**Motorised tabletop scissor-lift platform**

**Who and why**
- A role-playing games club wants to raise a figure or dice in the middle of play, on the game computer's command.
- Its members repair things themselves with hand tools and a bench drill.

**Quantity and cost**
- One unit this year.
- Materials and bought parts under €80.

**What it must do**
- Carry 0.2 kg anywhere on a platform at least 110 mm across.
- Lift by at least 40 mm, in no more than 8 s.
- Stand no higher than 65 mm when lowered for use.
- Hold its height with the power off.
- Keep the platform within 2° of level, so that figures stay upright.
- Survive a hand leaning on the middle of the platform with 50 N.

**Size and mass**
- Within 400 × 270 mm on the table.
- Under 400 g without the adapter, as it travels in a bag.

**Power and control**
- Runs from the club's 6 V, 2 A wall adapter with a 5.5 × 2.1 mm plug.
- Takes commands over USB. The club writes the program.
- A stop button cuts the drive whatever the program does. It sits at least 80 mm from the platform, so that the hand stays clear.

**Use**
- Dry room, about 30 lifts an evening, no lubrication.
- Worn parts can be replaced.

**Maker**
- A small prototype workshop with a laser cutter, lathe, mill, sheet bender, resin and filament printers (largest bed 250 × 210 mm) and an electronics bench. Hardware, motors and sheet come by mail order.

## Design

## What the loads come to

The screw or link that holds a scissor's sliding feet carries the load divided by the tangent of the arm angle, so the lowest position governs.

- **Lifting:** payload, platform and half of the arms weigh about 2.6 N. At 20° that is 2.6 / tan 20° = 7.1 N.
- **Leaning hand:** 50 / tan 20° = 137 N, or 69 N on each side.

Below 20° the force climbs fast: at 10° the hand would give 284 N. I therefore work from 20° to 58°.

## One stage, 96 mm arms

The stroke is 96 × (sin 58° − sin 20°) = 48.6 mm. With the lower pivots 13 mm over the table and the platform's top 11 mm over the upper ones, the lowered height is 13 + 32.8 + 11 = 56.8 mm.

Two stages of 48 mm arms would give the same heights. They would double the slider's force to 14 N, halve the distance between the supports and add pivots, each with its play.

Two X frames carry the platform. At the top, the upper sliding supports are only 51 mm from the hinges, and a payload at the hinge-side edge tries to lift the platform off them. The sliding supports therefore run in closed slots.

## A drive that holds without power

| Option | At the brief's limits | Verdict |
|---|---|---|
| Servo turning an arm directly | 2.6 N × 96 mm × cos 20° = 0.23 N m, against 0.13 continuous; a hand gives 4.5 N m | too weak, and it sinks without power |
| M8 threaded rod, pitch 1.25 | 39.3 mm of slider takes 31 turns, 36 s at 52 rpm | too slow |
| Printed screw, lead 5 | 9 s for the full lift | over 8 s |
| Printed screw, lead 8 | 4.9 turns, 5.6 s unloaded | chosen |
| Printed screw, lead 12 | lead angle 20°, friction angle about 21° | may run down |

The screw measures 12 mm over the crests and 9 mm at the root. Its lead angle is atan(8 / (π × 10.5)) = 13.6°. Dry PLA on sloping flanks has a friction angle of about 21°, so the screw should lock. Oil would spoil that.

The thread needs 7.1 N × 5.25 mm × tan 34.6° = 26 N mm, and the thrust face about 11 more: 0.04 N m in all. A continuous-rotation servo stalls at 0.4 N m, and I rate it at a third of that, 0.13. It brings its own gears and driver, which suits the cost aim better than a motor with separate electronics.

A hand pushes the screw toward the drive. Over the 117 mm from nut to shoulder, a 9 mm PLA rod buckles at about π² × 3000 × 322 / 117² = 700 N, five times the load.

## Keeping the hand away from the platform

The drive could fit on the base plate, but no place on the plate is more than 60 mm from the platform in plan, which is too near for the stop button on the board above the drive. I put the drive outside the plate instead. The button is then more than 100 mm from the platform, and the lift is 346 mm long.

The screw's shoulder runs against a flanged plastic bush in a bearing arm, so the servo takes no thrust. Two screw heads on the servo's horn float with 0.4 mm a side in the coupling's slot, so a small misalignment hardly loads the servo either. The bearing arm's tongue lies between two blocks on the base and is held by two M3 screws. Ribs beside the screw take the bending.

## Arms, pins and tracks

Each rail stands between an inner and an outer arm. The slider is both nut and crossbar. Its pins pass through the rails' slots into the outer arms' feet. Each inner arm's fixed pivot sits between two lugs, so its pin is held on both sides.

Under the hand, an outer arm's middle sees 12.5 N × 48 mm × cos 20° = 564 N mm. Its section there, less hole and head seat, has a modulus of 75 mm³: 7.5 MPa, and 3 more from thrust along the arm. The slider pins take 69 N about 7.2 mm outside the slider: on 45 mm³ that is 11 MPa, and about 14 in their 5.6 mm necks inside the slider, all across their layers. PLA breaks at about 50 MPa, between layers often at half that.

The pivot, centre and hinge pins are 5 mm and turn in drilled 5.2 mm holes. Larger holes would let the platform rock more.

## Making one

For one unit, filament printing needs no tooling and makes thread, nut, tracks and plates alike. Laser-cut sheet would suit the arms but not the screw, nut or coupling. Milling would need set-ups of its own for each kind of piece.

| Pieces | Material, process | What it asks of the shape |
|---|---|---|
| Base, base wing | PLA, printed flat | split 85 mm from the middle: the larger piece is 205 mm wide, for a 210 mm bed |
| Rails, guides, inner lugs | PLA, on their sides | rails and guides apart from the plates: their 88 mm slots can't be bridged; M3 threads tapped in the soles, their holes drawn at 3 mm but printed at 2.5 mm for the tap |
| Arms | PLA, flat | through holes drilled in a jig, for equal lengths |
| Platform | PLA, top face down | guides sit between raised fences |
| Screw, slider | PLA, thread axis upright | sloped flanks, no supports |
| Pins, shoes, coupling | PLA, upright | round bodies, sloped undercuts |
| Slide rod | PLA, lying on a flat | layers along the rod |
| Bearing arm, motor bracket | PETG, printed sole down | flat soles; PETG for the steady thrust and the servo's warmth |
| Control and limit boards | FR4, etched and soldered | limit board 1 mm thick, flush in the base |

The base stays 3 mm thick because of the mass limit: another 3 mm of solid PLA would add about 180 g.

Bought parts are the servo and its disc horn, bush, shim, E-clips, spring pins, magnets, screws, inserts, connectors, the stop switch and the boards' components, among them an Arduino Nano.

## Sensing, stopping and wiring

Eight magnets in the coupling pass a two-channel Hall latch and give 16 counts a turn, or 0.5 mm of slider. A magnet under the slider trips a Hall switch near each end of travel. The stop button takes the servo's supply transistor off, independently of the microcontroller. The servo draws 1 A stalled, within the adapter's 2 A. Nano, barrel socket, transistor and Hall parts stand only in the circuit notes so far; their places on the boards have still to be drawn.

Besides power and USB there are two cables, the servo's lead and a four-core limit lead in a groove of the base. Neither crosses a moving joint.

## Assembly and repair

1. Glue the base to its wing. Screw rails and lugs into their pockets from below, then glue in the limit board.
2. Lay in the screw with its slider, then pin the inner frame between the lugs.
3. Slide the guides onto the shoes. Push on the outer arms, whose pins are glued in beforehand so that no glue reaches a running fit. Fit spring pins and clips.
4. Screw the platform to the guides from above.
5. Fit bearing arm, coupling, servo and board.

With four clips and two spring pins out, the outer arms come off and a worn nut can be reached.

The slots of rails and guides wear too. Glued in, a worn one would cost the whole base or platform, so two countersunk M3 screws hold each rail, lug and guide. Under the leaning hand a lug's pin pushes with about 35 N, 11 mm over the sole. The lug's rear screw, 19 mm from the edge over which it would tip, holds that with 20 N. The lug's foot is 6 mm high there, to give the thread its depth.

## Check against the brief

| Target | Verdict |
|---|---|
| One unit | met: no tooling but a drilling jig |
| 0.2 kg anywhere | drive torque met: 0.04 N m needed, 0.13 available; smooth running with the load at the edge to be tested |
| Platform 110 mm | met: 130 across flats |
| Lift 40 mm | met: 48.6 |
| 8 s | met: 5.6 s unloaded, about 6.2 loaded |
| Lowered 65 mm | met: 56.8 |
| Holds unpowered | to be tested: rests on dry friction |
| Level within 2° | to be tested: estimated under 1° each way |
| 50 N hand | to be tested: arms at 11 MPa and slider pins at 14, but the thin base will bow, and screwed rails may stiffen it less than glued ones; its bow under 137 N must be worked out first |
| 400 × 270 mm | met: 346 × 240 |
| 400 g | met by estimate: 330 g solid × 0.75 + 92 g + 6 g for the screws of rails, lugs and guides = 346 g |
| 6 V, 2 A adapter | current met: 1 A with the servo stalled, and 45 mA for the logic; the barrel socket must still be laid out on the board |
| USB | planned through the Nano, not yet modelled; to be tested with the club's program |
| Stop button | distance met: over 100 mm, 80 asked; the hardware cut-off must still be laid out on the board, then tested |
| 30 dry lifts an evening | to be tested for wear |
| Worn parts replaceable | met: arms, nut, screw and servo come out, and so do rails, lugs and guides, which are held by screws |
| €80 | not costed; printing, plain pivots and one servo serve it, but the parts list must be priced before ordering |

Weak spots that stay open:

- A servo stalled against an end stop pushes with about 80 N and would bow the base by an estimated 2 to 4°, as screws may tie the rails to it less firmly than glue. The program must stop it at a limit switch, or when counts cease. A faulty program would still break the 2° limit, so the servo's current must be limited in hardware or the base stiffened.
- Raised, the scissor bears only an estimated 15 N at the platform's edge. That is ample for the payload but not for a hand. The brief names only the middle, so I have to ask the club whether hands will lean on the edge; if so, the scissor must be made stronger.

design.py (build123d, millimetres) builds the pieces and their assembly, and ends with product, the parts list, where each made piece names the folder of its shop programs. Its other words: bodies: what moves as one, the first standing still; joins: how the copies of a body hold; joints: a tree, each at 0 in the pose drawn; holds_by: the pair that keeps a setting, or hand, or load; stops: copies that meet at the end of a range; loops: pins that close a linkage; couples: gears, screws, belts and cables; cables: drawn only; order: each copy with the way it comes from, and how far; show: about six seconds of the product at work; along: threaded on before the wire is fixed; carries: the load of its use; yearly: how many are made in a year; spec: the ratings, loads, sizes and flows of such a product; lead: screwed in along its way; drives: what moves each axis; tools: tool points with their payload. Part 1 of 2:

FILE: design.py
"""Tabletop scissor lift: an octagonal platform on two X frames, raised by a printed lead screw."""

import math

from build123d import *


# Fits of printed pieces
PLAY = 0.3  # between faces that pass each other
SEAT_PLAY = 0.15  # a side, in a pocket
LEAD_IN = 0.4  # chamfer of holes, pin ends and bed edges
PIN_D = 5
PIN_HOLE = 5.2  # drilled; with the slots' play, the raised platform stays within a degree of level

# E-clip DIN 6799 4 and its groove, on the inner end of each pivot, centre and hinge pin
CLIP_BORE, CLIP_D, CLIP_T, CLIP_MOUTH = 4, 9, 0.7, 3.3
CLIP_GROOVE, CLIP_LEDGE = 0.8, 0.3  # beyond the ledge the flank slopes, so that it prints without support
CLIP_PLAY, PIN_OUT = 0.1, 2.5  # to the clip and to the pin's end, from the face that the clip bears on

# Base
BASE_FLATS = 240
BASE_T, BASE_RIM = 3, 1  # thickness, bevel of the upper edge
SEAM = 85  # from the middle; the plate is wider than the printer's bed and is made in two
SEAM_TURN = 45  # the seam runs along the print lines of the top face
KEY_COUNT, KEY_PITCH = 4, 40  # dovetail keys under the seam
KEY_NECK, KEY_W, KEY_L, KEY_T = 7, 9.5, 6, 1.4
KEY_PLAY = 0.2
POCKET = 1  # seats of rails, guides and lugs, which are printed apart because their long slots can't be bridged
BLOCK_L, BLOCK_W, BLOCK_H, BLOCK_R = 29, 8, 20, 0.8
BLOCK_GAP = 40
BLOCK_Y = -10  # middle of the gap
BUFFER_X = 4  # two buffers behind the rails' webs stop the slider while its whole nut is still on the thread
BUFFER_L, BUFFER_W, BUFFER_TOP = 12, 3.5, 5  # as high as the slots' floor; length at the foot, width, length on top

# Platform
PLATFORM_FLATS = 130
PLATFORM_T = 2
FENCE_W = 2  # raised rims locate the guides and leave the plate its whole thickness

# Scissor
ARM_L, ARM_W, ARM_T = 96, 12, 4  # between the end holes, width, thickness
ARM_ANGLE = 23
ANGLE_LOW, ANGLE_HIGH = 20, 58  # working range, between the limit switches
PIVOT_X = 47  # fixed pivots
RAIL_STAND, GUIDE_STAND = 10, 9  # from the plate to the pivots
RAIL_GAP = 35  # between the two rails
RAIL_T, RAIL_R = 5, 6
SLOT_W = 8
SLOT_OUT, SLOT_IN = 93, 12.5  # from the fixed pivot to the centres of the slot's ends; the outer end stops the arms at 14 degrees
LUG_R = 5
RAIL_FOOT = 2  # the web that joins rail and lug
LUG_FOOT, LUG_WEB = 24, 6  # length and height of the inner lug's foot
SOLE_HOLE, SOLE_TAP = 3, 4.8  # M3 threads in the soles of rails, guides and lugs, drawn at their outer diameter: set 2.5 for the print files, then tap; the depth leaves the guides' slots whole
TRACK_HOLES, LUG_HOLES = (0, -96.5), (0, -14)  # from the fixed pivot
HEAD_D, HEAD_T = 9, 1.4  # centre pin
PIVOT_HEAD_D, PIVOT_HEAD_T = 8, 1.2
PIVOT_END_PLAY = 0.4  # more room under the pivot pin's clip: rail and inner lug are each screwed down anywhere in their pocket's play
STUB_L = 3.2  # of slider pin and hinge pin, in the outer arm
RUNNER_D = 7.7  # slider pins and shoes, in the slots
ROD_FLATS = 10  # the slide rod, which spaces the inner arms
ROD_SOCKET, ROD_PILOT, ROD_PILOT_DEPTH = 3, 1.7, 11  # for a shoe's spigot and its tapping screw 2.2
SHOE_BORE, SHOE_SEAT, SHOE_SEAT_DEPTH = 2.4, 4.5, 2.8
HUB_D = 10  # on the inner arm: it carries the centre pin across the rail's width

# Lead screw and slider: right hand, one start
SCREW_D, ROOT_D, PITCH = 12, 9, 8  # a lead of 13.6 degrees, which locks itself in dry PLA
GROOVE_TOP, GROOVE_ROOT = 3.4, 1
GROOVE_START = 6  # from the tip to the groove on the upper side
THREAD_PLAY, FLANK_PLAY = 0.3, 0.35
NUT_MOUTH = 1.2  # chamfer that takes the knife edge off the nut's first turn
TIP_X = 6  # a travelling nut needs its thread to run on past it by the whole stroke
RUN_OUT = 5  # plain length before the thrust shoulder
JOURNAL_D = 7.7  # runs in the 8 mm bush
TAIL_FLATS, TAIL_FLAT_L = 6, 7  # two flats take the coupling's torque
SLIDER_L, BAR_UP, BAR_DOWN = 12, 6, 7.5
BOSS_W, BOSS_UP, BOSS_DOWN = 12, 11, 9
SOCKET_D, SOCKET_DEPTH, SOCKET_END_PLAY = 7.9, 7.5, 0.2
NECK_D, NECK_L, KNOB_L = 5.6, 1.8, 1.6  # the slider pin's inner end, which a keeper pin holds in the socket
KEEPER_D, KEEPER_L, KEEPER_WALL, KEEPER_TAPER, KEEPER_SLOT = 2, 10, 0.4, 0.45, 0.24  # spring pin ISO 8752
KEEPER_DOWN, KEEPER_PLAY = 4, 0.15  # under the socket's axis; to the knob

# Limit board, flush in the base behind the screw
LIMIT_X0, LIMIT_X1, LIMIT_Y = -62, 3, 9
LIMIT_W, LIMIT_R = 9, 1
LIMIT_HEADER_X = -58.5
HALL_REACH = 3  # a limit switch trips when the slider's magnet comes this near
PLUG_ROOM = 18  # the board's seat runs on for the plug
LEAD_Y, LEAD_WAY = 7.6, 4.4  # groove for the limit lead, which the bearing arm's tongue covers

# Drive at the screw's outer end
WALL_X = -161  # front of the bearing wall
WALL_Y0, WALL_Y1 = -29, 13
TIE_T, TIE_LAP, TIE_PLAY = 3, 18, 0.2  # the bearing arm's sole, and its tongue between the blocks
CHANNEL_W, RIB_H, FAR_RIB_H = 14, 4, 9  # a rib on each side of the screw takes the bending that its thrust makes
GUSSET_L, FLARE_L = 12, 18  # in front of the wall
NICHE_W, NICHE_L = 16, 10  # room to bring the bush before its seat
BASE_SCREWS = [(-111, -22), (-111, 0)]  # midway along the lap
BRACKET_SCREWS = [(-155, -21), (-146, 0)]
M3_CLEAR, M3_HEAD, M3_SINK = 3.4, 6.72, 7.1  # ISO 10642 M3, its head a little under the face
INSERT_D, INSERT_L = 4, 3  # heat-set insert M3
NOSE_X, NOSE_CORNER = -140, 12  # the motor bracket's floor, under the bearing arm
LEDGE_Y, LEDGE_L, LEDGE_W, LEDGE_H = -21, 3, 14, 2  # stops the bracket against the wall
CHEEK_L, CHEEK_PLAY = 18, 0.25  # the cheeks that hold the servo
RELIEF_W, RELIEF_DEPTH = 12, 1  # in the bracket's floor, under horn and coupling
COUPLING_D, COUPLING_L, COUPLING_PLAY = 19, 14, 0.1
COUPLING_WEB, TAIL_CLEAR, TAIL_SEAT = 2, 3.1, 6  # a screw along the axis draws the web onto the tail's end
BRIDGE_T = 0.2
END_PLAY = 0.3  # of the screw, between its shoulder and the coupling
MAGNET_AT = 7  # from the coupling's front
MAGNET_COUNT, MAGNET_D, MAGNET_T = 8, 3, 2  # north and south outward in turn
MAGNET_SEAT, MAGNET_SEAT_DEPTH = 3.3, 2.2
HORN_PLAY, HORN_END_PLAY = 0.4, 0.6  # two screw heads on the horn float in the coupling's slot: the servo takes neither thrust nor misalignment
EAR_PILOT, SMALL_PILOT, PILOT_DEPTH = 2.8, 2.3, 9  # for tapping screws 3.5 and 2.9
POST_D, POST_H = 6.2, 3
REAR_POST = 14  # behind the servo's ears

# Control board
BOARD_L, BOARD_W, BOARD_T, BOARD_R = 60, 58, 1.6, 3
BOARD_X = -190
BOARD_HOLE = 3.5
FRONT_POST_Y = (-25, 9)
STOP_AT, HEADER_AT, LEAD_HEADER_AT = (15, -21), (-14, 24.5), (22.5, 25.7)  # on the board

# Flanged plain bush 8 x 10 x 7.5
BUSH_BORE, BUSH_OD, BUSH_L, BUSH_FLANGE, BUSH_T = 8, 10, 7.5, 15, 1

# Shim ring DIN 988 8 x 14 x 0.5
SHIM_D, SHIM_T = 14, 0.5

# Standard hobby servo, 25-tooth spline; its origin is on the output's axis, under the ears
SERVO_L, SERVO_W = 40.4, 20
SERVO_UP, SERVO_DOWN = 10, 26.7
SERVO_AXIS = 10.1  # from the nearer end of the case
EARS_L, EAR_T, EAR_HOLE, EAR_PITCH_L, EAR_PITCH_W = 54.5, 2.5, 4.4, 49.5, 10
COLLAR_D, COLLAR_H = 13, 1.6
SPLINE_D, SPLINE_H, SPLINE_TEETH = 5.9, 3.8, 25
SPLINE_TAP = 4.8  # M3
WIRE_D, LEAD_Z, LEAD_L = 1.3, -22.7, 6
SERVO_STALL, SERVO_SPEED = 0.4, 315  # N m and degrees a second at 6 V

# Aluminium disc horn for the 25-tooth spline, four M3 on a 14 mm circle
HORN_D, HORN_T, HORN_HUB, HORN_TOP, HORN_CIRCLE = 20, 2.5, 9, 16.6, 14
DOG_D, DOG_H = 5.5, 3  # head of ISO 4762 M3

# JST XH header B3B-XH-A and plug XHP-3
HEADER_PITCH, HEADER_PIN, HEADER_TAIL, HEADER_HOLE = 2.5, 0.64, 3.4, 0.95
HEADER_L, HEADER_W, HEADER_H, HEADER_WALL, HEADER_FLOOR = 9.9, 5.75, 7, 0.8, 2
HEADER_BACK = 2.35  # from the pins to the wall with the key slots
MATED_H = 9.8
PLUG_GRIP = 0.04  # its spring contacts stand that much closer than the pins are thick

# JST SH header SM04B-SRSS-TB and plug SHR-04V-S, on a four-core lead
SH_PITCH, SH_W, SH_H, SH_BACK, SH_MOUTH = 1, 6, 2.9, 1.7, 2.6  # back and mouth from the footprint's origin
SH_PLUG_W, SH_PLUG_H, SH_PLUG_IN, SH_PLUG_OUT, SH_AXIS = 5, 1.8, 3, 2, 1.5
CORE_D = 0.9

# Latching push switch 8.5 x 8.5
STOP_W, STOP_H, STOP_STEM, STOP_TRAVEL = 8.5, 8.2, 3.3, 2.5
STOP_CAP_D, STOP_TOP = 7.5, 14
STOP_PITCH, STOP_ROW, STOP_HOLE = 2.5, 5, 0.9

PAYLOAD_KG = 0.2


def span(angle):
    """From the fixed pivots to the sliding ones."""
    return ARM_L * math.cos(math.radians(angle))


def rise(angle):
    """From the lower pivots to the upper ones."""
    return ARM_L * math.sin(math.radians(angle))


def angle_at(x):
    """Of the arms, with the slider there."""
    return math.degrees(math.acos((PIVOT_X - x) / ARM_L))


# Places that follow from the sizes
AXIS_Z = BASE_T + RAIL_STAND
UPPER_Z = AXIS_Z + rise(ARM_ANGLE)
PLATFORM_Z = UPPER_Z + GUIDE_STAND + PLATFORM_T
SLIDER_X = PIVOT_X - span(ARM_ANGLE)
LOW_STOP_X, HIGH_STOP_X = PIVOT_X - SLOT_OUT - (SLOT_W - RUNNER_D) / 2, BUFFER_X - SLIDER_L / 2  # of the slider
LIMITS_X = (PIVOT_X - span(ANGLE_LOW) - HALL_REACH, PIVOT_X - span(ANGLE_HIGH) + HALL_REACH)  # of the limit switches
CENTRE_X, CENTRE_Z = (PIVOT_X + SLIDER_X) / 2, (AXIS_Z + UPPER_Z) / 2
RAIL_Y = RAIL_GAP / 2  # each _Y is the face nearer the middle
INNER_Y = RAIL_Y - PLAY - ARM_T
LUG_Y = INNER_Y - PLAY - RAIL_T
PIVOT_CLIP_Y = LUG_Y - PIVOT_END_PLAY
OUTER_Y = RAIL_Y + RAIL_T + PLAY
TRACK_SCREWS = [(PIVOT_X + x, side * (RAIL_Y + RAIL_T / 2)) for side in (-1, 1) for x in TRACK_HOLES]  # of the rails, and of the guides above them
LUG_SCREWS = [(PIVOT_X + x, side * (LUG_Y + RAIL_T / 2)) for side in (-1, 1) for x in LUG_HOLES]
BAR_Y = RAIL_Y - PLAY  # ends of the slider
SLIDER_PIN_Y = BAR_Y - SOCKET_DEPTH + SOCKET_END_PLAY
KEEPER_Y = SLIDER_PIN_Y + KNOB_L + KEEPER_PLAY + KEEPER_D / 2
INNER_HOLES, OUTER_HOLES = (-ARM_L / 2, 0, ARM_L / 2), (-ARM_L / 2, 0)  # along an arm, right through it
ROD_L = 2 * INNER_Y
SHOE_L = RAIL_T + PLAY
SHOULDER_X = WALL_X + BUSH_T
THREAD_L = TIP_X - SHOULDER_X
WALL_T = BUSH_L - BUSH_T
COUPLING_X = WALL_X - WALL_T - SHIM_T - END_PLAY
SCREW_L = TIP_X - COUPLING_X + TAIL_FLAT_L
EAR_X = COUPLING_X - COUPLING_L - HORN_END_PLAY - HORN_TOP
SERVO_MID = SERVO_AXIS - SERVO_L / 2
CHEEK_Y = [SERVO_MID + side * (SERVO_L / 2 + CHEEK_PLAY + BLOCK_W / 2) for side in (-1, 1)]
EAR_HOLES = [(SERVO_MID + a * EAR_PITCH_L / 2, b * EAR_PITCH_W / 2) for a in (-1, 1) for b in (-1, 1)]
FRONT_POSTS = [(WALL_X - WALL_T / 2, y) for y in FRONT_POST_Y]
REAR_POSTS = [(EAR_X - REAR_POST, y) for y in CHEEK_Y]
BOARD_Y, BOARD_Z = SERVO_MID, BASE_T + BLOCK_H + POST_H
BOARD_HOLES = [(x - BOARD_X, y - BOARD_Y) for x, y in FRONT_POSTS + REAR_POSTS]
HEADER_PINS = [k * HEADER_PITCH for k in (-1, 0, 1)]
SH_PINS = [(k - 1.5) * SH_PITCH for k in range(4)]

SIDES = (-1, 1)
ON_BED = (Align.CENTER, Align.CENTER, Align.MIN)
HANGING = (Align.CENTER, Align.CENTER, Align.MAX)
LIFT_ON_BASE = Plane.XY.rotated((0, 0, SEAM_TURN))  # the lift's directions, on base and wing


def lead_in(part, d, size=LEAD_IN):
    """Chamfers all rims of that diameter that lie in a level face."""
    rims = [e for face in part.faces().filter_by(Plane.XY) for e in face.edges().filter_by(GeomType.CIRCLE) if e.is_closed and abs(e.radius - d / 2) < 0.01]
    chamfer(rims, size)


def drill_point(d):
    """Height of the cone that a drill leaves under its hole."""
    return d / 2 / math.tan(math.radians(59))


def seat_outline(length, margin=SEAT_PLAY):
    """A pocket for a foot that ends at the lug's far side, about the fixed pivot."""
    with BuildSketch(mode=Mode.PRIVATE) as seat:
        with Locations((LUG_R - length / 2, 0)):
            Rectangle(length + 2 * margin, RAIL_T + 2 * margin)
    return seat.sketch


def rail_seats(margin=SEAT_PLAY):
    with BuildSketch(mode=Mode.PRIVATE) as seats:
        with Locations(*[(PIVOT_X, side * (RAIL_Y + RAIL_T / 2)) for side in SIDES]):
            add(seat_outline(SLOT_OUT + RAIL_R + LUG_R, margin))
    return seats.sketch


def keys(play):
    with BuildSketch(mode=Mode.PRIVATE) as row:
        with Locations((0, -SEAM)), GridLocations(KEY_PITCH, 0, KEY_COUNT, 1):
            neck, wide, long = KEY_NECK / 2 + play, KEY_W / 2 + play, KEY_L + play
            Polygon((-neck, 0), (neck, 0), (wide, long), (-wide, long), align=None)
    return row.sketch


def base_plate(keep, block_side, screw):
    """One side of the seam, with the block and the screw hole that lie on it."""
    with BuildPart(mode=Mode.PRIVATE) as plate:
        with BuildSketch():
            RegularPolygon(BASE_FLATS / 2, 8, major_radius=False, rotation=22.5)
        extrude(amount=BASE_T)
        chamfer(plate.faces().sort_by(Axis.Z)[0].edges(), LEAD_IN)
        chamfer(plate.faces().sort_by(Axis.Z)[-1].edges(), BASE_RIM)
        split(bisect_by=Plane.XZ.offset(SEAM), keep=keep)
        with BuildSketch(LIFT_ON_BASE.offset(BASE_T - BASE_RIM)):
            with Locations(((BLOCK_L - BASE_FLATS) / 2, BLOCK_Y + block_side * (BLOCK_GAP + BLOCK_W) / 2)):
                RectangleRounded(BLOCK_L, BLOCK_W, BLOCK_R)
        extrude(amount=BASE_RIM + BLOCK_H)
        chamfer(plate.faces().sort_by(Axis.Z)[-1].edges(), LEAD_IN)
        with Locations(LIFT_ON_BASE), Locations(Location((*screw, 0), (180, 0, 0))):
            CounterSinkHole(M3_CLEAR / 2, M3_SINK / 2, BASE_T, 90)
    return plate.part


def make_base():
    with BuildPart() as base:
        add(base_plate(Keep.BOTTOM, 1, BASE_SCREWS[1]))
        with BuildSketch(LIFT_ON_BASE.offset(BASE_T)):
            add(rail_seats())
            with Locations(*[(PIVOT_X, side * (LUG_Y + RAIL_T / 2)) for side in SIDES]):
                add(seat_outline(LUG_FOOT))
            with Locations((LIMIT_X1 + SEAT_PLAY, LIMIT_Y)):  # seat of the limit board
                Rectangle(LIMIT_X1 - LIMIT_X0 + PLUG_ROOM, LIMIT_W + 2 * SEAT_PLAY, align=(Align.MAX, Align.CENTER))
            with Locations((LIMIT_X0, LEAD_Y)):  # way of its lead
                Rectangle(BASE_FLATS / 2 + LIMIT_X0, LEAD_WAY, align=(Align.MAX, Align.CENTER))
        extrude(amount=-POCKET, mode=Mode.SUBTRACT)
        buffer_y, buffer_h = RAIL_Y - SEAT_PLAY - BUFFER_W / 2, RAIL_STAND - SLOT_W / 2
        with BuildSketch(*[Plane.XZ.rotated((0, 0, SEAM_TURN)).offset(side * buffer_y) for side in SIDES]):  # buffers
            with Locations((BUFFER_X, BASE_T)):
                Polygon((0, 0), (BUFFER_L, 0), (BUFFER_TOP, buffer_h), (0, buffer_h), align=None)
        extrude(amount=BUFFER_W / 2, both=True)
        extrude(keys(KEY_PLAY), amount=KEY_T + KEY_PLAY, mode=Mode.SUBTRACT)
        with Locations(LIFT_ON_BASE), Locations(*[Location((x, y, 0), (180, 0, 0)) for x, y in TRACK_SCREWS + LUG_SCREWS]):
            CounterSinkHole(M3_CLEAR / 2, M3_SINK / 2, BASE_T, 90)
    return base.part


def make_base_wing():
    with BuildPart() as wing:
        add(base_plate(Keep.TOP, -1, BASE_SCREWS[0]))
        extrude(keys(0), amount=KEY_T)
    return wing.part


def make_platform():
    """Its top face lies on z = 0, on the printer's textured sheet."""
    with BuildPart() as platform:
        with BuildSketch():
            RegularPolygon(PLATFORM_FLATS / 2, 8, major_radius=False, rotation=22.5)
        extrude(amount=PLATFORM_T)
        with BuildSketch(Plane.XY.offset(PLATFORM_T)):  # fences
            add(rail_seats(SEAT_PLAY + FENCE_W))
            add(rail_seats(), mode=Mode.SUBTRACT)
        extrude(amount=POCKET)
        chamfer([edge for top in platform.faces().group_by(Axis.Z)[-1] for edge in top.inner_wires()[0].edges()], LEAD_IN)
        with Locations(*[Location((x, y, 0), (180, 0, 0)) for x, y in TRACK_SCREWS]):
            CounterSinkHole(M3_CLEAR / 2, M3_SINK / 2, PLATFORM_T, 90)
    return platform.part


def lug_outline(foot):
    with BuildSketch(mode=Mode.PRIVATE) as lug:
        Circle(LUG_R)
        Rectangle(2 * LUG_R, foot, align=(Align.CENTER, Align.MAX))
    return lug.sketch


def tap_sole(foot, places):
    """Holes for M3 threads, from the sole toward the pivot's height."""
    with Locations(*[Plane((x, -foot, RAIL_T / 2), z_dir=(0, -1, 0)) for x in places]):
        CounterSinkHole(SOLE_HOLE / 2, M3_CLEAR / 2, SOLE_TAP, 90)


def slotted_track(foot):
    """A long loop and the fixed pivot's lug on one sole; the origin is the pivot, `foot` above it."""
    middle, length = -(SLOT_OUT + SLOT_IN) / 2, SLOT_OUT - SLOT_IN
    with BuildPart(mode=Mode.PRIVATE) as track:
        with BuildSketch():
            with Locations((middle, 0)):
                SlotCenterToCenter(length, 2 * RAIL_R)
                Rectangle(length + 2 * RAIL_R, foot, align=(Align.CENTER, Align.MAX))
                SlotCenterToCenter(length, SLOT_W, mode=Mode.SUBTRACT)
            add(lug_outline(foot))
            with Locations((0, -foot)):
                Rectangle(SLOT_IN, POCKET + RAIL_FOOT, align=(Align.MAX, Align.MIN))
            Circle(PIN_HOLE / 2, mode=Mode.SUBTRACT)
        extrude(amount=RAIL_T)
        lead_in(track, PIN_HOLE)
        slot_rims = [max(face.inner_wires(), key=lambda w: w.length) for face in track.faces().filter_by(Plane.XY)]
        chamfer([edge for rim in slot_rims for edge in rim.edges()], PLAY)
        tap_sole(foot, TRACK_HOLES)
    return track.part


def make_rail():
    return slotted_track(RAIL_STAND + POCKET)


def make_guide():
    return slotted_track(GUIDE_STAND)


def make_inner_lug():
    with BuildPart() as lug:
        with BuildSketch():
            add(lug_outline(RAIL_STAND + POCKET))
            with Locations((LUG_R, -RAIL_STAND - POCKET)):
                Rectangle(LUG_FOOT, LUG_WEB, align=(Align.MAX, Align.MIN))
            Circle(PIN_HOLE / 2, mode=Mode.SUBTRACT)
        extrude(amount=RAIL_T)
        lead_in(lug, PIN_HOLE)
        tap_sole(RAIL_STAND + POCKET, LUG_HOLES)
    return lug.part


def arm_outline(holes):
    """The foot lies at -x, the head at +x."""
    with BuildSketch(mode=Mode.PRIVATE) as outline:
        SlotCenterToCenter(ARM_L, ARM_W)
        with Locations(*[(x, 0) for x in holes]):
            Circle(PIN_HOLE / 2, mode=Mode.SUBTRACT)
    return outline.sketch


def make_inner_arm():
    with BuildPart() as arm:
        extrude(arm_outline(INNER_HOLES), amount=ARM_T)
        with BuildSketch(Plane.XY.offset(ARM_T)):
            Circle(HUB_D / 2)
            Circle(PIN_HOLE / 2, mode=Mode.SUBTRACT)
        extrude(amount=RAIL_T + PLAY)
        lead_in(arm, PIN_HOLE)
    return arm.part


def make_outer_arm():
    """Its three pins are glued in on the bench, so that no glue comes near a running fit."""
    with BuildPart() as arm:
        extrude(arm_outline(OUTER_HOLES), amount=ARM_T)
        lead_in(arm, PIN_HOLE)
        with Locations((0, 0, ARM_T)):
            Hole(HEAD_D / 2 + SEAT_PLAY, HEAD_T)
        with Locations(Location((ARM_L / 2, 0, 0), (180, 0, 0))):
            CounterSinkHole(PIN_HOLE / 2, PIN_HOLE / 2 + LEAD_IN, STUB_L, 90)
    return arm.part


def grooved_pin(grip):
    """`grip` reaches from z = 0 to the face that its clip bears on."""
    root, rim, flank = CLIP_BORE / 2, PIN_D / 2, grip + CLIP_PLAY + CLIP_T
    with BuildPart(mode=Mode.PRIVATE) as pin:
        Cylinder(rim, grip + PIN_OUT, align=ON_BED)
        chamfer(pin.edges().filter_by(GeomType.CIRCLE).sort_by(Axis.Z)[-1], LEAD_IN)
        with BuildSketch(Plane.XZ):  # the clip's groove
            Polygon((root, flank - CLIP_GROOVE), (rim, flank - CLIP_GROOVE), (rim, flank + rim - root - CLIP_LEDGE),
                    (root + CLIP_LEDGE, flank), (root, flank), align=None)
        revolve(axis=Axis.Z, mode=Mode.SUBTRACT)
    return pin.part


def headed_pin(head_d, head_t, grip):
    with BuildPart(mode=Mode.PRIVATE) as pin:
        Cylinder(head_d / 2, head_t, align=HANGING)
        chamfer(pin.edges().filter_by(GeomType.CIRCLE).sort_by(Axis.Z)[0], PLAY)
        add(grooved_pin(grip))
    return pin.part


def make_centre_pin():
    return headed_pin(HEAD_D, HEAD_T, OUTER_Y + ARM_T - HEAD_T - INNER_Y)


def make_pivot_pin():
    return headed_pin(PIVOT_HEAD_D, PIVOT_HEAD_T, RAIL_Y + RAIL_T - PIVOT_CLIP_Y)


def make_hinge_pin():
    with BuildPart() as pin:
        add(grooved_pin(OUTER_Y + STUB_L - RAIL_Y))
        chamfer(pin.faces().sort_by(Axis.Z)[0].edges(), PLAY)
    return pin.part


def make_slider_pin():
    """Its body runs in the slot and turns in the slider's socket; the knob lies on z = 0, the stub in the outer arm."""
    body, neck, stub, long = RUNNER_D / 2, NECK_D / 2, PIN_D / 2, OUTER_Y - SLIDER_PIN_Y
    with BuildPart() as pin:
        with BuildSketch(Plane.XZ):
            Polygon((0, 0), (body, 0), (body, KNOB_L), (neck, KNOB_L), (neck, KNOB_L + NECK_L), (body, KNOB_L + NECK_L + body - neck),
                    (body, long), (stub, long), (stub, long + STUB_L), (0, long + STUB_L), align=None)
        revolve(axis=Axis.Z)
        rims = pin.edges().filter_by(GeomType.CIRCLE).sort_by(Axis.Z)
        chamfer([rims[0], rims[-1]], LEAD_IN)
    return pin.part


def make_slide_rod():
    """Along y, centred, lying on a flat. The shoes' screws draw both inner arms against its ends, which makes them one frame."""
    with BuildPart() as rod:
        with BuildSketch(Plane.XZ):
            RegularPolygon(ROD_FLATS / 2, 8, major_radius=False, rotation=22.5)
        extrude(amount=ROD_L / 2, both=True)
        with Locations(*[Plane((0, side * ROD_L / 2, 0), z_dir=(0, side, 0)) for side in SIDES]):
            CounterSinkHole(PIN_HOLE / 2, PIN_HOLE / 2 + LEAD_IN, ROD_SOCKET, 90)
            Hole(ROD_PILOT / 2, ROD_PILOT_DEPTH)
            with Locations((0, 0, -ROD_SOCKET)):
                Cone(0, PIN_HOLE / 2, drill_point(PIN_HOLE), align=HANGING, mode=Mode.SUBTRACT)
    return rod.part


def make_slide_shoe():
    """Its outer end lies on z = 0; its spigot goes through the inner arm into the slide rod."""
    with BuildPart() as shoe:
        Cylinder(RUNNER_D / 2, SHOE_L, align=ON_BED)
        Cylinder(PIN_D / 2, SHOE_L + ARM_T + ROD_SOCKET - PLAY, align=ON_BED)
        rims = shoe.edges().filter_by(GeomType.CIRCLE).sort_by(Axis.Z)
        chamfer([rims[0], rims[-1]], PLAY)
        with Locations(Rot(180, 0, 0)):
            CounterBoreHole(SHOE_BORE / 2, SHOE_SEAT / 2, SHOE_SEAT_DEPTH)
    return shoe.part


def groove_half_width(r):
    return (GROOVE_ROOT + (GROOVE_TOP - GROOVE_ROOT) * (2 * r - ROOT_D) / (SCREW_D - ROOT_D)) / 2


def thread_turn(inner, outer):
    """One turn of a trapezoid, given as (radius, half width) at its inner and outer side."""
    (r0, w0), (r1, w1) = inner, outer
    with BuildPart(mode=Mode.PRIVATE) as turn:
        with BuildLine() as path:
            Helix(PITCH, PITCH, SCREW_D / 2)
        with BuildSketch(Plane.XZ):
            Polygon((r0, -w0), (r1, -w1), (r1, w1), (r0, w0), align=None)
        sweep(path=path.line, is_frenet=True)
    return turn.part


def make_lead_screw():
    """The tip lies on z = 0, the tail points to +z."""
    over = SCREW_D / 2 + PLAY
    turn = thread_turn((ROOT_D / 2, GROOVE_ROOT / 2), (over, groove_half_width(over)))
    turns = int((THREAD_L - RUN_OUT - GROOVE_START) // PITCH)
    with BuildPart() as screw:
        Cylinder(SCREW_D / 2, THREAD_L, align=ON_BED, rotation=(0, 0, 90))
        chamfer(screw.edges().filter_by(GeomType.CIRCLE).sort_by(Axis.Z)[0], 2 * LEAD_IN)
        for k in range(-1, turns):
            with Locations((0, 0, GROOVE_START + k * PITCH)):
                add(turn, mode=Mode.SUBTRACT)
        with Locations((0, 0, THREAD_L)):
            Cylinder(JOURNAL_D / 2, SCREW_L - THREAD_L, align=ON_BED)
        chamfer(screw.faces().sort_by(Axis.Z)[-1].edges(), LEAD_IN)
        flat, foot, cut = TAIL_FLATS / 2, SCREW_L - TAIL_FLAT_L, (BUSH_BORE - TAIL_FLATS) / 2
        with BuildSketch(Plane.XZ):  # flats, with a sloped run-out
            Polygon((flat + cut, foot - cut), (flat + cut, SCREW_L), (flat, SCREW_L), (flat, foot), align=None)
            mirror(about=Plane.YZ)
        extrude(amount=JOURNAL_D, both=True, mode=Mode.SUBTRACT)
        with Locations((0, 0, SCREW_L)):
            Hole(SMALL_PILOT / 2, PILOT_DEPTH)
    return screw.part


def make_slider():
    """The travelling nut and crossbar. Its bore is z, and +x is up."""
    minor, major = ROOT_D / 2 + THREAD_PLAY, SCREW_D / 2 + THREAD_PLAY
    turn = thread_turn(*[(r, PITCH / 2 - groove_half_width(r) + FLANK_PLAY) for r in (minor - 0.1, major)])
    crest = (GROOVE_START + PITCH / 2 - (TIP_X - SLIDER_X)) % PITCH
    with BuildPart() as slider:
        with BuildSketch():
            with Locations(((BAR_UP - BAR_DOWN) / 2, 0)):
                Rectangle(BAR_UP + BAR_DOWN, 2 * BAR_Y)
            with Locations(((BOSS_UP - BOSS_DOWN) / 2, 0)):
                RectangleRounded(BOSS_UP + BOSS_DOWN, BOSS_W, BLOCK_R)
            Circle(minor, mode=Mode.SUBTRACT)
        extrude(amount=SLIDER_L / 2, both=True)
        lead_in(slider, 2 * minor, NUT_MOUTH)
        for k in range(-3, 2):
            with Locations((0, 0, crest + k * PITCH)):
                add(turn, mode=Mode.SUBTRACT)
        with Locations(*[Plane((0, side * BAR_Y, 0), z_dir=(0, side, 0)) for side in SIDES]):
            CounterSinkHole(SOCKET_D / 2, SOCKET_D / 2 + LEAD_IN, SOCKET_DEPTH, 90)
            with Locations((0, 0, -SOCKET_DEPTH)):
                Cone(0, SOCKET_D / 2, drill_point(SOCKET_D), align=HANGING, mode=Mode.SUBTRACT)
        with Locations(*[(-KEEPER_DOWN, side * KEEPER_Y, SLIDER_L / 2) for side in SIDES]):
            CounterSinkHole(KEEPER_D / 2, KEEPER_D / 2 + PLAY, SLIDER_L, 90)
        with Locations(Plane((-BAR_DOWN, LIMIT_Y, 0), z_dir=(-1, 0, 0))):
            Hole(MAGNET_SEAT / 2, MAGNET_SEAT_DEPTH)
    return slider.part


def make_coupling():
    """Its front, the collar behind the bearing wall, lies on z = 0; the heads on the servo's horn lie in the slot on top."""
    slot = DOG_D + 2 * HORN_PLAY
    with BuildPart() as coupling:
        Cylinder(COUPLING_D / 2, COUPLING_L, align=ON_BED)
        lead_in(coupling, COUPLING_D)
        with BuildSketch():
            Circle(JOURNAL_D / 2 + COUPLING_PLAY)
            Rectangle(TAIL_FLATS + 2 * COUPLING_PLAY, COUPLING_D, mode=Mode.INTERSECT)
        extrude(amount=TAIL_FLAT_L, mode=Mode.SUBTRACT)
        chamfer(coupling.faces().sort_by(Axis.Z)[0].inner_wires()[0].edges(), LEAD_IN)
        with Locations((0, 0, COUPLING_L)):
            CounterBoreHole(TAIL_CLEAR / 2, TAIL_SEAT / 2, COUPLING_L - TAIL_FLAT_L - COUPLING_WEB)
            Box(slot, 2 * COUPLING_D, DOG_H, align=HANGING, mode=Mode.SUBTRACT)
        with Locations((0, 0, TAIL_FLAT_L)):  # two steps, so that the web prints as straight bridges
            Box(TAIL_FLATS + 2 * COUPLING_PLAY, TAIL_CLEAR + PLAY, BRIDGE_T, align=ON_BED, mode=Mode.SUBTRACT)
            Box(TAIL_CLEAR + PLAY, TAIL_CLEAR + PLAY, 2 * BRIDGE_T, align=ON_BED, mode=Mode.SUBTRACT)
        with Locations(*magnet_seats()):
            Hole(MAGNET_SEAT / 2, MAGNET_SEAT_DEPTH)
    return coupling.part


def magnet_seats():
    """On the coupling's rim, z outward."""
    return [Rot(0, 0, (k + 0.5) * 360 / MAGNET_COUNT) * Location((COUPLING_D / 2, 0, MAGNET_AT), (0, 90, 0)) for k in range(MAGNET_COUNT)]


def make_bearing_arm():
    """Carries the screw's thrust from the bush to the base. The origin lies on its sole, under the front of the wall."""
    edge = -BASE_FLATS / 2 - WALL_X
    end = edge + TIE_LAP
    far, near = BLOCK_Y + BLOCK_GAP / 2 - TIE_PLAY, BLOCK_Y - BLOCK_GAP / 2 + TIE_PLAY
    with BuildPart() as arm:
        with BuildSketch() as sole:
            Polygon((-WALL_T, WALL_Y0), (GUSSET_L, WALL_Y0), (FLARE_L, -far), (edge, -far), (edge, near), (end, near),
                    (end, far), (FLARE_L, far), (GUSSET_L, WALL_Y1), (-WALL_T, WALL_Y1), align=None)
            chamfer(sole.vertices().group_by(Axis.X)[-1].sort_by(Axis.Y)[0], 1)
        extrude(amount=TIE_T)
        with BuildSketch():  # wall
            with Locations((0, WALL_Y0)):
                Rectangle(WALL_T, WALL_Y1 - WALL_Y0, align=(Align.MAX, Align.MIN))
        extrude(amount=BLOCK_H)
        for side, high in zip(SIDES, (RIB_H, FAR_RIB_H)):
            with BuildSketch(Plane.XZ):  # rib
                Polygon((0, TIE_T), (end, TIE_T), (end - high, TIE_T + high), (0, TIE_T + high), align=None)
            extrude(amount=-side * far)
        with BuildSketch(Plane.XZ):  # gussets
            Polygon((0, TIE_T), (GUSSET_L, TIE_T), (GUSSET_L, TIE_T + RIB_H), (0, TIE_T + RIB_H + GUSSET_L), align=None)
        extrude(amount=WALL_Y1, both=True)
        with Locations((0, 0, TIE_T)):
            Box(end, CHANNEL_W, BLOCK_H, align=(Align.MIN, Align.CENTER, Align.MIN), mode=Mode.SUBTRACT)
        with BuildSketch(Plane.YZ):
            with Locations((0, RAIL_STAND + BLOCK_H / 2)):
                SlotCenterToCenter(BLOCK_H, NICHE_W, rotation=90)
        extrude(amount=NICHE_L, mode=Mode.SUBTRACT)
        with Locations(Plane.YZ), Locations((0, RAIL_STAND)):
            CounterSinkHole(BUSH_OD / 2, BUSH_OD / 2 + LEAD_IN, WALL_T, 90)
        with Locations(*[(x - WALL_X, y, TIE_T) for x, y in BASE_SCREWS + BRACKET_SCREWS]):
            Hole(INSERT_D / 2, TIE_T)
        with Locations(*[(x - WALL_X, y, BOARD_Z - BASE_T) for x, y in FRONT_POSTS]):
            Cylinder(POST_D / 2, POST_H, align=HANGING)
            CounterSinkHole(SMALL_PILOT / 2, SMALL_PILOT / 2 + LEAD_IN, PILOT_DEPTH, 90)
    return arm.part


def make_motor_bracket():
    """Holds the servo. The origin lies on the table, under the face that the servo's ears bear on."""
    with BuildPart() as bracket:
        with BuildSketch() as floor:
            with Locations((-CHEEK_L, SERVO_MID)):
                Rectangle(NOSE_X - EAR_X + CHEEK_L, CHEEK_Y[1] - CHEEK_Y[0] + BLOCK_W, align=(Align.MIN, Align.CENTER))
            chamfer(floor.vertices().group_by(Axis.X)[-1], NOSE_CORNER)
        extrude(amount=BASE_T)
        with Locations((SERVO_UP, 0, BASE_T)):
            Box(COUPLING_X - EAR_X - SERVO_UP, RELIEF_W, RELIEF_DEPTH, align=(Align.MIN, Align.CENTER, Align.MAX), mode=Mode.SUBTRACT)
        with Locations(*[(0, y, BASE_T) for y in CHEEK_Y]):
            Box(CHEEK_L, BLOCK_W, BLOCK_H, align=(Align.MAX, Align.CENTER, Align.MIN))
        with Locations((WALL_X - WALL_T - TIE_PLAY - EAR_X, LEDGE_Y, BASE_T)):
            Box(LEDGE_L, LEDGE_W, LEDGE_H, align=(Align.MAX, Align.CENTER, Align.MIN))
        with Locations(*[(x - EAR_X, y, BOARD_Z) for x, y in REAR_POSTS]):
            Cylinder(POST_D / 2, POST_H, align=HANGING)
            CounterSinkHole(SMALL_PILOT / 2, SMALL_PILOT / 2 + LEAD_IN, PILOT_DEPTH, 90)
        with Locations(Plane.YZ), Locations(*[(y, AXIS_Z + z) for y, z in EAR_HOLES]):
            CounterSinkHole(EAR_PILOT / 2, EAR_PILOT / 2 + LEAD_IN, PILOT_DEPTH, 90)
        with Locations(*[Location((x - EAR_X, y, 0), (180, 0, 0)) for x, y in BRACKET_SCREWS]):
            CounterSinkHole(M3_CLEAR / 2, M3_SINK / 2, BASE_T, 90)
    return bracket.part


def make_control_board():
    with BuildPart() as board:
        with BuildSketch():
            RectangleRounded(BOARD_L, BOARD_W, BOARD_R)
            with Locations(*BOARD_HOLES):
                Circle(BOARD_HOLE / 2, mode=Mode.SUBTRACT)
            with Locations(STOP_AT), GridLocations(STOP_PITCH, STOP_ROW, 3, 2):
                Circle(STOP_HOLE / 2, mode=Mode.SUBTRACT)
            with Locations(HEADER_AT), GridLocations(HEADER_PITCH, 0, 3, 1):
                Circle(HEADER_HOLE / 2, mode=Mode.SUBTRACT)
        extrude(amount=BOARD_T)
    return board.part


def make_limit_board():
    """Its x is the lift's; the slider's magnet runs along its middle line."""
    with BuildPart() as board:
        with BuildSketch():
            with Locations(((LIMIT_X0 + LIMIT_X1) / 2, 0)):
                RectangleRounded(LIMIT_X1 - LIMIT_X0, LIMIT_W, LIMIT_R)
        extrude(amount=POCKET)
    return board.part


# Bought parts


def make_servo_case():
    with BuildPart() as case:
        with BuildSketch(Plane.XY.offset(-SERVO_DOWN)):
            with Locations((SERVO_MID, 0)):
                RectangleRounded(SERVO_L, SERVO_W, 1)
        extrude(amount=SERVO_DOWN + SERVO_UP)
        with BuildSketch(Plane.XY.offset(5), Plane.XY.offset(-17.5)):  # seams between lid, middle and floor
            with Locations((SERVO_MID, 0)):
                Rectangle(SERVO_L + 1, SERVO_W + 1)
                Rectangle(SERVO_L - 0.5, SERVO_W - 0.5, mode=Mode.SUBTRACT)
        extrude(amount=0.25, mode=Mode.SUBTRACT)
        with BuildSketch():
            with Locations((SERVO_MID, 0)):
                RectangleRounded(EARS_L, SERVO_W, 1.6)
            with Locations(*EAR_HOLES):
                Circle(EAR_HOLE / 2, mode=Mode.SUBTRACT)
        extrude(amount=EAR_T)
        with BuildSketch(Plane.XY.offset(SERVO_UP)):
            Circle(COLLAR_D / 2)
            with Locations((-8, 0)):
                Circle(5)
        extrude(amount=COLLAR_H)
        with Locations((0, 0, SERVO_UP + COLLAR_H)):
            Hole(SPLINE_D / 2 + 0.2, 2)
        with Locations((SERVO_AXIS, 0, LEAD_Z)):
            Box(3, 3 * WIRE_D + 0.6, WIRE_D + 0.6, mode=Mode.SUBTRACT)  # where the lead comes out
    return case.part


def make_servo_output():
    top = SERVO_UP + COLLAR_H + SPLINE_H
    with BuildPart() as output:
        with Locations((0, 0, top)):
            Cylinder(SPLINE_D / 2, SPLINE_H + 2, align=HANGING)
            with PolarLocations(SPLINE_D / 2, SPLINE_TEETH):
                Box(0.6, 0.3, SPLINE_H - 0.4, align=HANGING, mode=Mode.SUBTRACT)
            Hole(1.5, SPLINE_TAP)
    return output.part


def make_servo_horn():
    low = SERVO_UP + COLLAR_H + 0.5
    with BuildPart() as horn:
        with Locations((0, 0, HORN_TOP)):
            Cylinder(HORN_HUB / 2, HORN_TOP - low, align=HANGING)
            Cylinder(HORN_D / 2, HORN_T, align=HANGING)
            Hole(1.6)
            with PolarLocations(HORN_CIRCLE / 2, 4):
                Hole(1.5)
        with BuildSketch(Plane.XY.offset(low)):
            Circle(SPLINE_D / 2 + 0.02)
            with PolarLocations(SPLINE_D / 2, SPLINE_TEETH):
                Rectangle(0.5, 0.26, mode=Mode.SUBTRACT)
        extrude(amount=SPLINE_H - 0.5, mode=Mode.SUBTRACT)
    return horn.part


def make_servo_lead():
    with BuildPart() as lead:
        with BuildSketch(Plane.YZ.offset(SERVO_AXIS - 1.5)):
            with Locations((0, LEAD_Z)):
                SlotOverall(3 * WIRE_D, WIRE_D)
        extrude(amount=LEAD_L + 1.5)
    return lead.part


def make_header():
    with BuildPart() as header:
        with Locations((0, HEADER_BACK - HEADER_W / 2, 0)):
            Box(HEADER_L, HEADER_W, HEADER_H, align=ON_BED)
            with Locations((0, 0, HEADER_FLOOR)):
                Box(HEADER_L - 2 * HEADER_WALL, HEADER_W - 2 * HEADER_WALL, HEADER_H, align=ON_BED, mode=Mode.SUBTRACT)
        with Locations(*[(side * HEADER_PITCH, HEADER_BACK, HEADER_FLOOR + 1) for side in SIDES]):
            Box(1.4, 2 * HEADER_WALL + 0.2, HEADER_H, align=ON_BED, mode=Mode.SUBTRACT)  # key slots
        with Locations(*[(x, 0, -HEADER_TAIL) for x in HEADER_PINS]):
            Box(HEADER_PIN, HEADER_PIN, HEADER_TAIL + HEADER_H - 1, align=ON_BED)
    return header.part


def make_servo_plug():
    """It seats on the header's floor, at z = 0."""
    with BuildPart() as plug:
        with Locations((0, HEADER_BACK - HEADER_W / 2, 0)):
            Box(HEADER_L - 2 * HEADER_WALL - 0.2, HEADER_W - 2 * HEADER_WALL - 0.2, MATED_H - HEADER_FLOOR, align=ON_BED)
        chamfer(plug.faces().sort_by(Axis.Z)[0].edges(), 0.3)
        with Locations(*[(side * HEADER_PITCH, HEADER_BACK - HEADER_WALL, 1.5) for side in SIDES]):
            Box(1, HEADER_WALL + 0.4, MATED_H - HEADER_FLOOR - 1.5, align=ON_BED)  # key ribs
        with Locations(*[(x, 0, 0) for x in HEADER_PINS]):
            Box(HEADER_PIN - PLUG_GRIP, HEADER_PIN - PLUG_GRIP, HEADER_H - HEADER_FLOOR, align=ON_BED, mode=Mode.SUBTRACT)
    return plug.part


def make_limit_header():
    """Its mouth faces +y."""
    with BuildPart() as header:
        with Locations((0, (SH_MOUTH - SH_BACK) / 2, 0)):
            Box(SH_W, SH_MOUTH + SH_BACK, SH_H, align=ON_BED)
        with BuildSketch(Plane.XZ.offset(-SH_MOUTH)):
            with Locations((0, SH_AXIS)):
                Rectangle(SH_PLUG_W + 0.1, SH_PLUG_H + 0.1)
            with Locations((0, SH_AXIS - SH_PLUG_H / 2)), GridLocations(3, 0, 2, 1):
                Rectangle(0.6, 0.6)  # key slots
            with Locations(*[(x, SH_AXIS) for x in SH_PINS]):
                Rectangle(0.24, 0.6, mode=Mode.SUBTRACT)
        extrude(amount=SH_PLUG_IN, mode=Mode.SUBTRACT)
    return header.part


def make_limit_plug():
    """As it sits in its header."""
    with BuildPart() as plug:
        with BuildSketch(Plane.XZ.offset(-SH_MOUTH)):
            with Locations((0, SH_AXIS)):
                Rectangle(SH_PLUG_W, SH_PLUG_H)
            with Locations((0, SH_AXIS - SH_PLUG_H / 2)), GridLocations(3, 0, 2, 1):
                Rectangle(0.5, 0.5)  # key ribs
            with Locations(*[(x, SH_AXIS) for x in SH_PINS]):
                Rectangle(0.24 - PLUG_GRIP, 0.6, mode=Mode.SUBTRACT)
        extrude(amount=SH_PLUG_IN)
        with Locations((0, SH_MOUTH + SH_PLUG_OUT / 2, SH_AXIS)):
            Box(SH_PLUG_W, SH_PLUG_OUT, SH_H - 0.3)
    return plug.part


def make_stop_switch():
    with BuildPart() as body:
        Box(STOP_W, STOP_W, STOP_H, align=ON_BED)
        chamfer(body.faces().sort_by(Axis.Z)[-1].edges(), 0.3)
        with Locations((0, 0, STOP_H)):
            Box(STOP_STEM + 0.2, STOP_STEM + 0.2, 3, mode=Mode.SUBTRACT)
        with Locations((0, 0, STOP_H - 0.7)):
            Box(STOP_STEM + 1.2, STOP_STEM + 1.2, STOP_TRAVEL + 1.2, align=HANGING, mode=Mode.SUBTRACT)
        with GridLocations(STOP_PITCH, STOP_ROW, 3, 2):
            Box(0.6, 0.3, 3.5, align=HANGING)
    return body.part


def make_stop_button():
    with BuildPart() as button:
        with Locations((0, 0, STOP_H - 1.75)):
            Box(STOP_STEM + 1, STOP_STEM + 1, 1, align=ON_BED)
            Box(STOP_STEM, STOP_STEM, STOP_TOP - STOP_H, align=ON_BED)
        with Locations((0, 0, STOP_TOP)):
            Cylinder(STOP_CAP_D / 2, STOP_TOP - STOP_H - STOP_TRAVEL - 0.2, align=HANGING)
        fillet(button.edges().sort_by(Axis.Z)[-1], 0.5)
    return button.part


def make_bush():
    with BuildPart() as bush:
        Cylinder(BUSH_OD / 2, BUSH_L - BUSH_T, align=HANGING)
        chamfer(bush.edges().sort_by(Axis.Z)[0], 0.4)
        Cylinder(BUSH_FLANGE / 2, BUSH_T, align=ON_BED)
        Hole(BUSH_BORE / 2)
        chamfer(bush.faces().sort_by(Axis.Z)[-1].inner_wires()[0].edges(), 0.3)
    return bush.part


def make_shim():
    with BuildPart() as shim:
        Cylinder(SHIM_D / 2, SHIM_T, align=ON_BED)
        Hole(BUSH_BORE / 2)
    return shim.part


def make_clip():
    """Its mouth faces +x."""
    with BuildPart() as clip:
        with BuildSketch():
            Circle(CLIP_D / 2)
            Circle(CLIP_BORE / 2, mode=Mode.SUBTRACT)
            Rectangle(CLIP_D, CLIP_MOUTH, align=(Align.MIN, Align.CENTER), mode=Mode.SUBTRACT)
        extrude(amount=CLIP_T)
    return clip.part


def make_keeper_pin():
    with BuildPart() as pin:
        with Locations((0, 0, -KEEPER_L / 2)):
            Cylinder(KEEPER_D / 2, KEEPER_L)
            chamfer(pin.edges().filter_by(GeomType.CIRCLE), KEEPER_TAPER, KEEPER_WALL / 2)
            Cylinder(KEEPER_D / 2 - KEEPER_WALL, KEEPER_L, mode=Mode.SUBTRACT)
        with Locations((0, -KEEPER_D / 2, -KEEPER_L / 2)):
            Box(KEEPER_SLOT, KEEPER_D, KEEPER_L, mode=Mode.SUBTRACT)
    return pin.part


def make_magnet():
    with BuildPart() as magnet:
        Cylinder(MAGNET_D / 2, MAGNET_T, align=ON_BED)
        chamfer(magnet.edges().filter_by(GeomType.CIRCLE), 0.15)
    return magnet.part


def make_insert():
    with BuildPart() as insert:
        Cylinder(INSERT_D / 2, INSERT_L, align=HANGING)
        Hole(1.5)
    return insert.part


def make_tie_screw():
    """ISO 10642 M3 x 6."""
    with BuildPart() as screw:
        with BuildSketch(Plane.XZ):
            Polygon((0, 0), (0, -6), (1.2, -6), (1.5, -5.7), (1.5, -1.86), (M3_HEAD / 2, 0), align=None)
        revolve(axis=Axis.Z)
        with BuildSketch():
            RegularPolygon(1, 6, major_radius=False)
        extrude(amount=-1.3, mode=Mode.SUBTRACT)
    return screw.part


def make_dog_screw():
    """ISO 4762 M3 x 4."""
    with BuildPart() as screw:
        Cylinder(DOG_D / 2, DOG_H, align=ON_BED)
        Cylinder(1.5, 4, align=HANGING)
        rims = screw.edges().filter_by(GeomType.CIRCLE).sort_by(Axis.Z)
        chamfer([rims[0], rims[-1]], 0.3)
        with BuildSketch(Plane.XY.offset(DOG_H)):
            RegularPolygon(1.25, 6, major_radius=False)
        extrude(amount=-1.6, mode=Mode.SUBTRACT)
    return screw.part


def pan_screw(d, length, head_d, head_h, tip_d, tip_l):
    with BuildPart(mode=Mode.PRIVATE) as screw:
        with BuildSketch(Plane.XZ) as half:
            Polygon((0, head_h), (0, -length), (tip_d / 2, -length), (d / 2, tip_l - length), (d / 2, 0), (head_d / 2, 0), (head_d / 2, head_h), align=None)
            fillet(half.vertices().group_by(Axis.X)[-1].sort_by(Axis.Y)[-1], head_h / 2)
        revolve(axis=Axis.Z)
        with Locations((0, 0, head_h)), PolarLocations(0, 2, angular_range=180):
            Box(head_d / 2, d / 4, head_h / 2, align=HANGING, mode=Mode.SUBTRACT)
    return screw.part


def tapping_screw(d, length, head_d, head_h):
    return pan_screw(d, length, head_d, head_h, 0.2 * d, 0.8 * d)


def make_horn_screw():
    """ISO 7045 M3 x 5."""
    return pan_screw(3, 5, 5.6, 2.4, 2.3, 0.35)


def make_ear_screw():
    return tapping_screw(3.5, 9.5, 6.6, 2.9)


def make_board_screw():
    return tapping_screw(2.9, 9.5, 5.5, 2.4)


def make_tail_screw():
    return make_board_screw()


def make_shoe_screw():
    return tapping_screw(2.2, 16, 4.2, 1.8)


# Placing


def across(x, y, z, way, tilt=0):
    """A piece's z along the lift's y, to the side `way`; its x rises toward +x by `tilt`."""
    a = math.radians(tilt)
    return Plane((x, y, z), x_dir=(math.cos(a), 0, math.sin(a)), z_dir=(0, way, 0)).location


def along_screw(x):
    """A piece's z along the screw toward the motor, its x up."""
    return Plane((x, 0, AXIS_Z), x_dir=(0, 0, 1), z_dir=(-1, 0, 0)).location

SERVO_PLACE = Plane((EAR_X, 0, AXIS_Z), x_dir=(0, 1, 0), z_dir=(1, 0, 0)).location
ON_BOARD = Pos(BOARD_X, BOARD_Y, BOARD_Z + BOARD_T)
TRACK_MID = RAIL_Y + RAIL_T / 2
LIMIT_SOCKETS = [Location((LIMIT_HEADER_X, LIMIT_Y, BASE_T), (0, 0, 90)), ON_BOARD * Pos(*LEAD_HEADER_AT, 0)]
CLIP_PLACES = [(PIVOT_X, PIVOT_CLIP_Y, AXIS_Z), (CENTRE_X, INNER_Y, CENTRE_Z), (PIVOT_X, RAIL_Y, UPPER_Z)]  # pivot, centre and hinge pins

if __name__ == "__main__":
    rail, guide, inner_lug = make_rail(), make_guide(), make_inner_lug()
    inner_arm, outer_arm = make_inner_arm(), make_outer_arm()
    centre_pin, pivot_pin, hinge_pin, slider_pin = make_centre_pin(), make_pivot_pin(), make_hinge_pin(), make_slider_pin()
    clip, keeper_pin, shoe_screw, dog_screw = make_clip(), make_keeper_pin(), make_shoe_screw(), make_dog_screw()
    limit_header, limit_plug = make_limit_header(), make_limit_plug()
    shoe, magnet, insert = make_slide_shoe(), make_magnet(), make_insert()
    tie_screw, ear_screw, board_screw = make_tie_screw(), make_ear_screw(), make_board_screw()
    assembly = Compound(children=[
        Rot(0, 0, -SEAM_TURN) * make_base(),  # Base-1
        Rot(0, 0, -SEAM_TURN) * make_base_wing(),  # Base wing-1
        *[across(PIVOT_X, s * TRACK_MID + RAIL_T / 2, AXIS_Z, -1) * rail for s in SIDES],  # Rail
        *[across(PIVOT_X, s * (LUG_Y + RAIL_T / 2) + RAIL_T / 2, AXIS_Z, -1) * inner_lug for s in SIDES],  # Inner lug
        *[across(PIVOT_X, s * (RAIL_Y + RAIL_T), AXIS_Z, -s) * pivot_pin for s in SIDES],  # Pivot pin
        along_screw(TIP_X) * make_lead_screw(),  # Lead screw-1
        along_screw(SLIDER_X) * make_slider(),  # Slider-1
        *[across(SLIDER_X, s * SLIDER_PIN_Y, AXIS_Z, s) * slider_pin for s in SIDES],  # Slider pin
        *[along_screw(SLIDER_X) * Location((-KEEPER_DOWN, s * KEEPER_Y, KEEPER_L / 2), (0, 0, -90)) * keeper_pin for s in SIDES],  # Keeper pin
        *[across(CENTRE_X, s * INNER_Y, CENTRE_Z, s, 180 - ARM_ANGLE) * inner_arm for s in SIDES],  # Inner arm
        Location((SLIDER_X, 0, UPPER_Z), (0, ARM_ANGLE, 0)) * make_slide_rod(),  # Slide rod-1
        *[across(SLIDER_X, s * (RAIL_Y + RAIL_T), UPPER_Z, -s) * shoe for s in SIDES],  # Slide shoe
        *[across(SLIDER_X, s * (RAIL_Y + RAIL_T - SHOE_SEAT_DEPTH), UPPER_Z, s) * shoe_screw for s in SIDES],  # Shoe screw
        *[across(CENTRE_X, s * OUTER_Y, CENTRE_Z, s, ARM_ANGLE) * outer_arm for s in SIDES],  # Outer arm
        *[across(CENTRE_X, s * (OUTER_Y + ARM_T - HEAD_T), CENTRE_Z, -s) * centre_pin for s in SIDES],  # Centre pin
        *[across(PIVOT_X, s * (OUTER_Y + STUB_L), UPPER_Z, -s) * hinge_pin for s in SIDES],  # Hinge pin
        *[across(x, s * (y - CLIP_PLAY), z, -s, -90) * clip for x, y, z in CLIP_PLACES for s in SIDES],  # Clip
        Location((0, 0, PLATFORM_Z), (180, 0, 0)) * make_platform(),  # Platform-1
        *[across(PIVOT_X, s * TRACK_MID - RAIL_T / 2, UPPER_Z, 1) * guide for s in SIDES],  # Guide
        Location((EAR_X, 0, 0)) * make_motor_bracket(),  # Motor bracket-1
        Location((WALL_X, 0, BASE_T)) * make_bearing_arm(),  # Bearing arm-1
        *[Location((x, y, BASE_T + TIE_T)) * insert for x, y in BASE_SCREWS + BRACKET_SCREWS],  # Insert
        *[Location((x, y, (M3_SINK - M3_HEAD) / 2), (180, 0, 0)) * tie_screw for x, y in BASE_SCREWS + BRACKET_SCREWS],  # Tie screw
        *[Location((x, y, (M3_SINK - M3_HEAD) / 2), (180, 0, 0)) * tie_screw for x, y in TRACK_SCREWS + LUG_SCREWS],  # Tie screw
        *[Location((x, y, PLATFORM_Z - (M3_SINK - M3_HEAD) / 2)) * tie_screw for x, y in TRACK_SCREWS],  # Tie screw
        Location((WALL_X, 0, AXIS_Z), (0, 90, 0)) * make_bush(),  # Bush-1
        along_screw(WALL_X - WALL_T) * make_shim(),  # Shim-1
        along_screw(COUPLING_X) * make_coupling(),  # Coupling-1
        *[along_screw(COUPLING_X) * seat * Pos(0, 0, -MAGNET_SEAT_DEPTH) * magnet for seat in magnet_seats()],  # Magnet
        Location((SLIDER_X, LIMIT_Y, AXIS_Z - BAR_DOWN + MAGNET_SEAT_DEPTH - MAGNET_T)) * magnet,  # Magnet
        along_screw(COUPLING_X - TAIL_FLAT_L - COUPLING_WEB) * make_tail_screw(),  # Tail screw-1
        SERVO_PLACE * make_servo_case(),  # Servo case-1
        SERVO_PLACE * make_servo_output(),  # Servo output-1
        SERVO_PLACE * make_servo_horn(),  # Servo horn-1
        SERVO_PLACE * Pos(0, 0, HORN_TOP) * make_horn_screw(),  # Horn screw-1
        *[SERVO_PLACE * Pos(s * HORN_CIRCLE / 2, 0, HORN_TOP) * dog_screw for s in SIDES],  # Dog screw
        SERVO_PLACE * make_servo_lead(),  # Servo lead-1
        *[SERVO_PLACE * Pos(x, y, EAR_T) * ear_screw for x, y in EAR_HOLES],  # Ear screw
        Location((BOARD_X, BOARD_Y, BOARD_Z)) * make_control_board(),  # Control board-1
        *[ON_BOARD * Pos(x, y, 0) * board_screw for x, y in BOARD_HOLES],  # Board screw
        ON_BOARD * Pos(*STOP_AT, 0) * make_stop_switch(),  # Stop switch-1
        ON_BOARD * Pos(*STOP_AT, 0) * make_stop_button(),  # Stop button-1
        ON_BOARD * Pos(*HEADER_AT, 0) * make_header(),  # Servo header-1
        ON_BOARD * Pos(*HEADER_AT, HEADER_FLOOR) * make_servo_plug(),  # Servo plug-1
        Location((0, LIMIT_Y, BASE_T - POCKET)) * make_limit_board(),  # Limit board-1
        *[socket * limit_header for socket in LIMIT_SOCKETS],  # Limit header
        *[socket * limit_plug for socket in LIMIT_SOCKETS],  # Limit plug
    ])


def printed(folder, colour="#26262a plastic", material="PLA"):
    return {"folder": folder, "material": material, "finish": colour}


def tapped_sole(folder, foot, places):
    """A printed piece with M3 threads in its sole."""
    return {**printed(folder), "threads": [
        {"male": False, "d": 3, "pitch": 0.5, "from": [x, -foot, RAIL_T / 2], "to": [x, SOLE_TAP - foot, RAIL_T / 2]} for x in places]}


def copies(name, count=2, first=1):
    return [f"{name}-{k}" for k in range(first, first + count)]


def from_sides(name, travel):
    """The near and the far copy, each pushed in from its own side."""
    return [{"put": [f"{name}-{k}"], "from": [0, side, 0], "travel": travel} for k, side in enumerate(SIDES, 1)]


def arm_groups(kind, pins):
    """The near and the far arm of that kind, each fitted with its pins on the bench, from outside (1) or inside (-1)."""
    return [{"group": f"{side} {kind} arm", "steps": [
        {"put": [f"{kind.title()} arm-{k}"]},
        *[{"put": [f"{pin}-{k}"], "from": [0, way * s, 0], "travel": 20} for pin, way in pins.items()]]}
        for k, (s, side) in enumerate(zip(SIDES, SIDE_NAMES), 1)]


def screw_angle(angle):
    """The screw's turn, in degrees, that brings the arms to that angle."""
    return round((span(ARM_ANGLE) - span(angle)) / PITCH * 360, 1)


def tapped_m3(x, y, top, depth):
    return {"male": False, "d": 3, "pitch": 0.5, "from": [x, y, top], "to": [x, y, top - depth]}
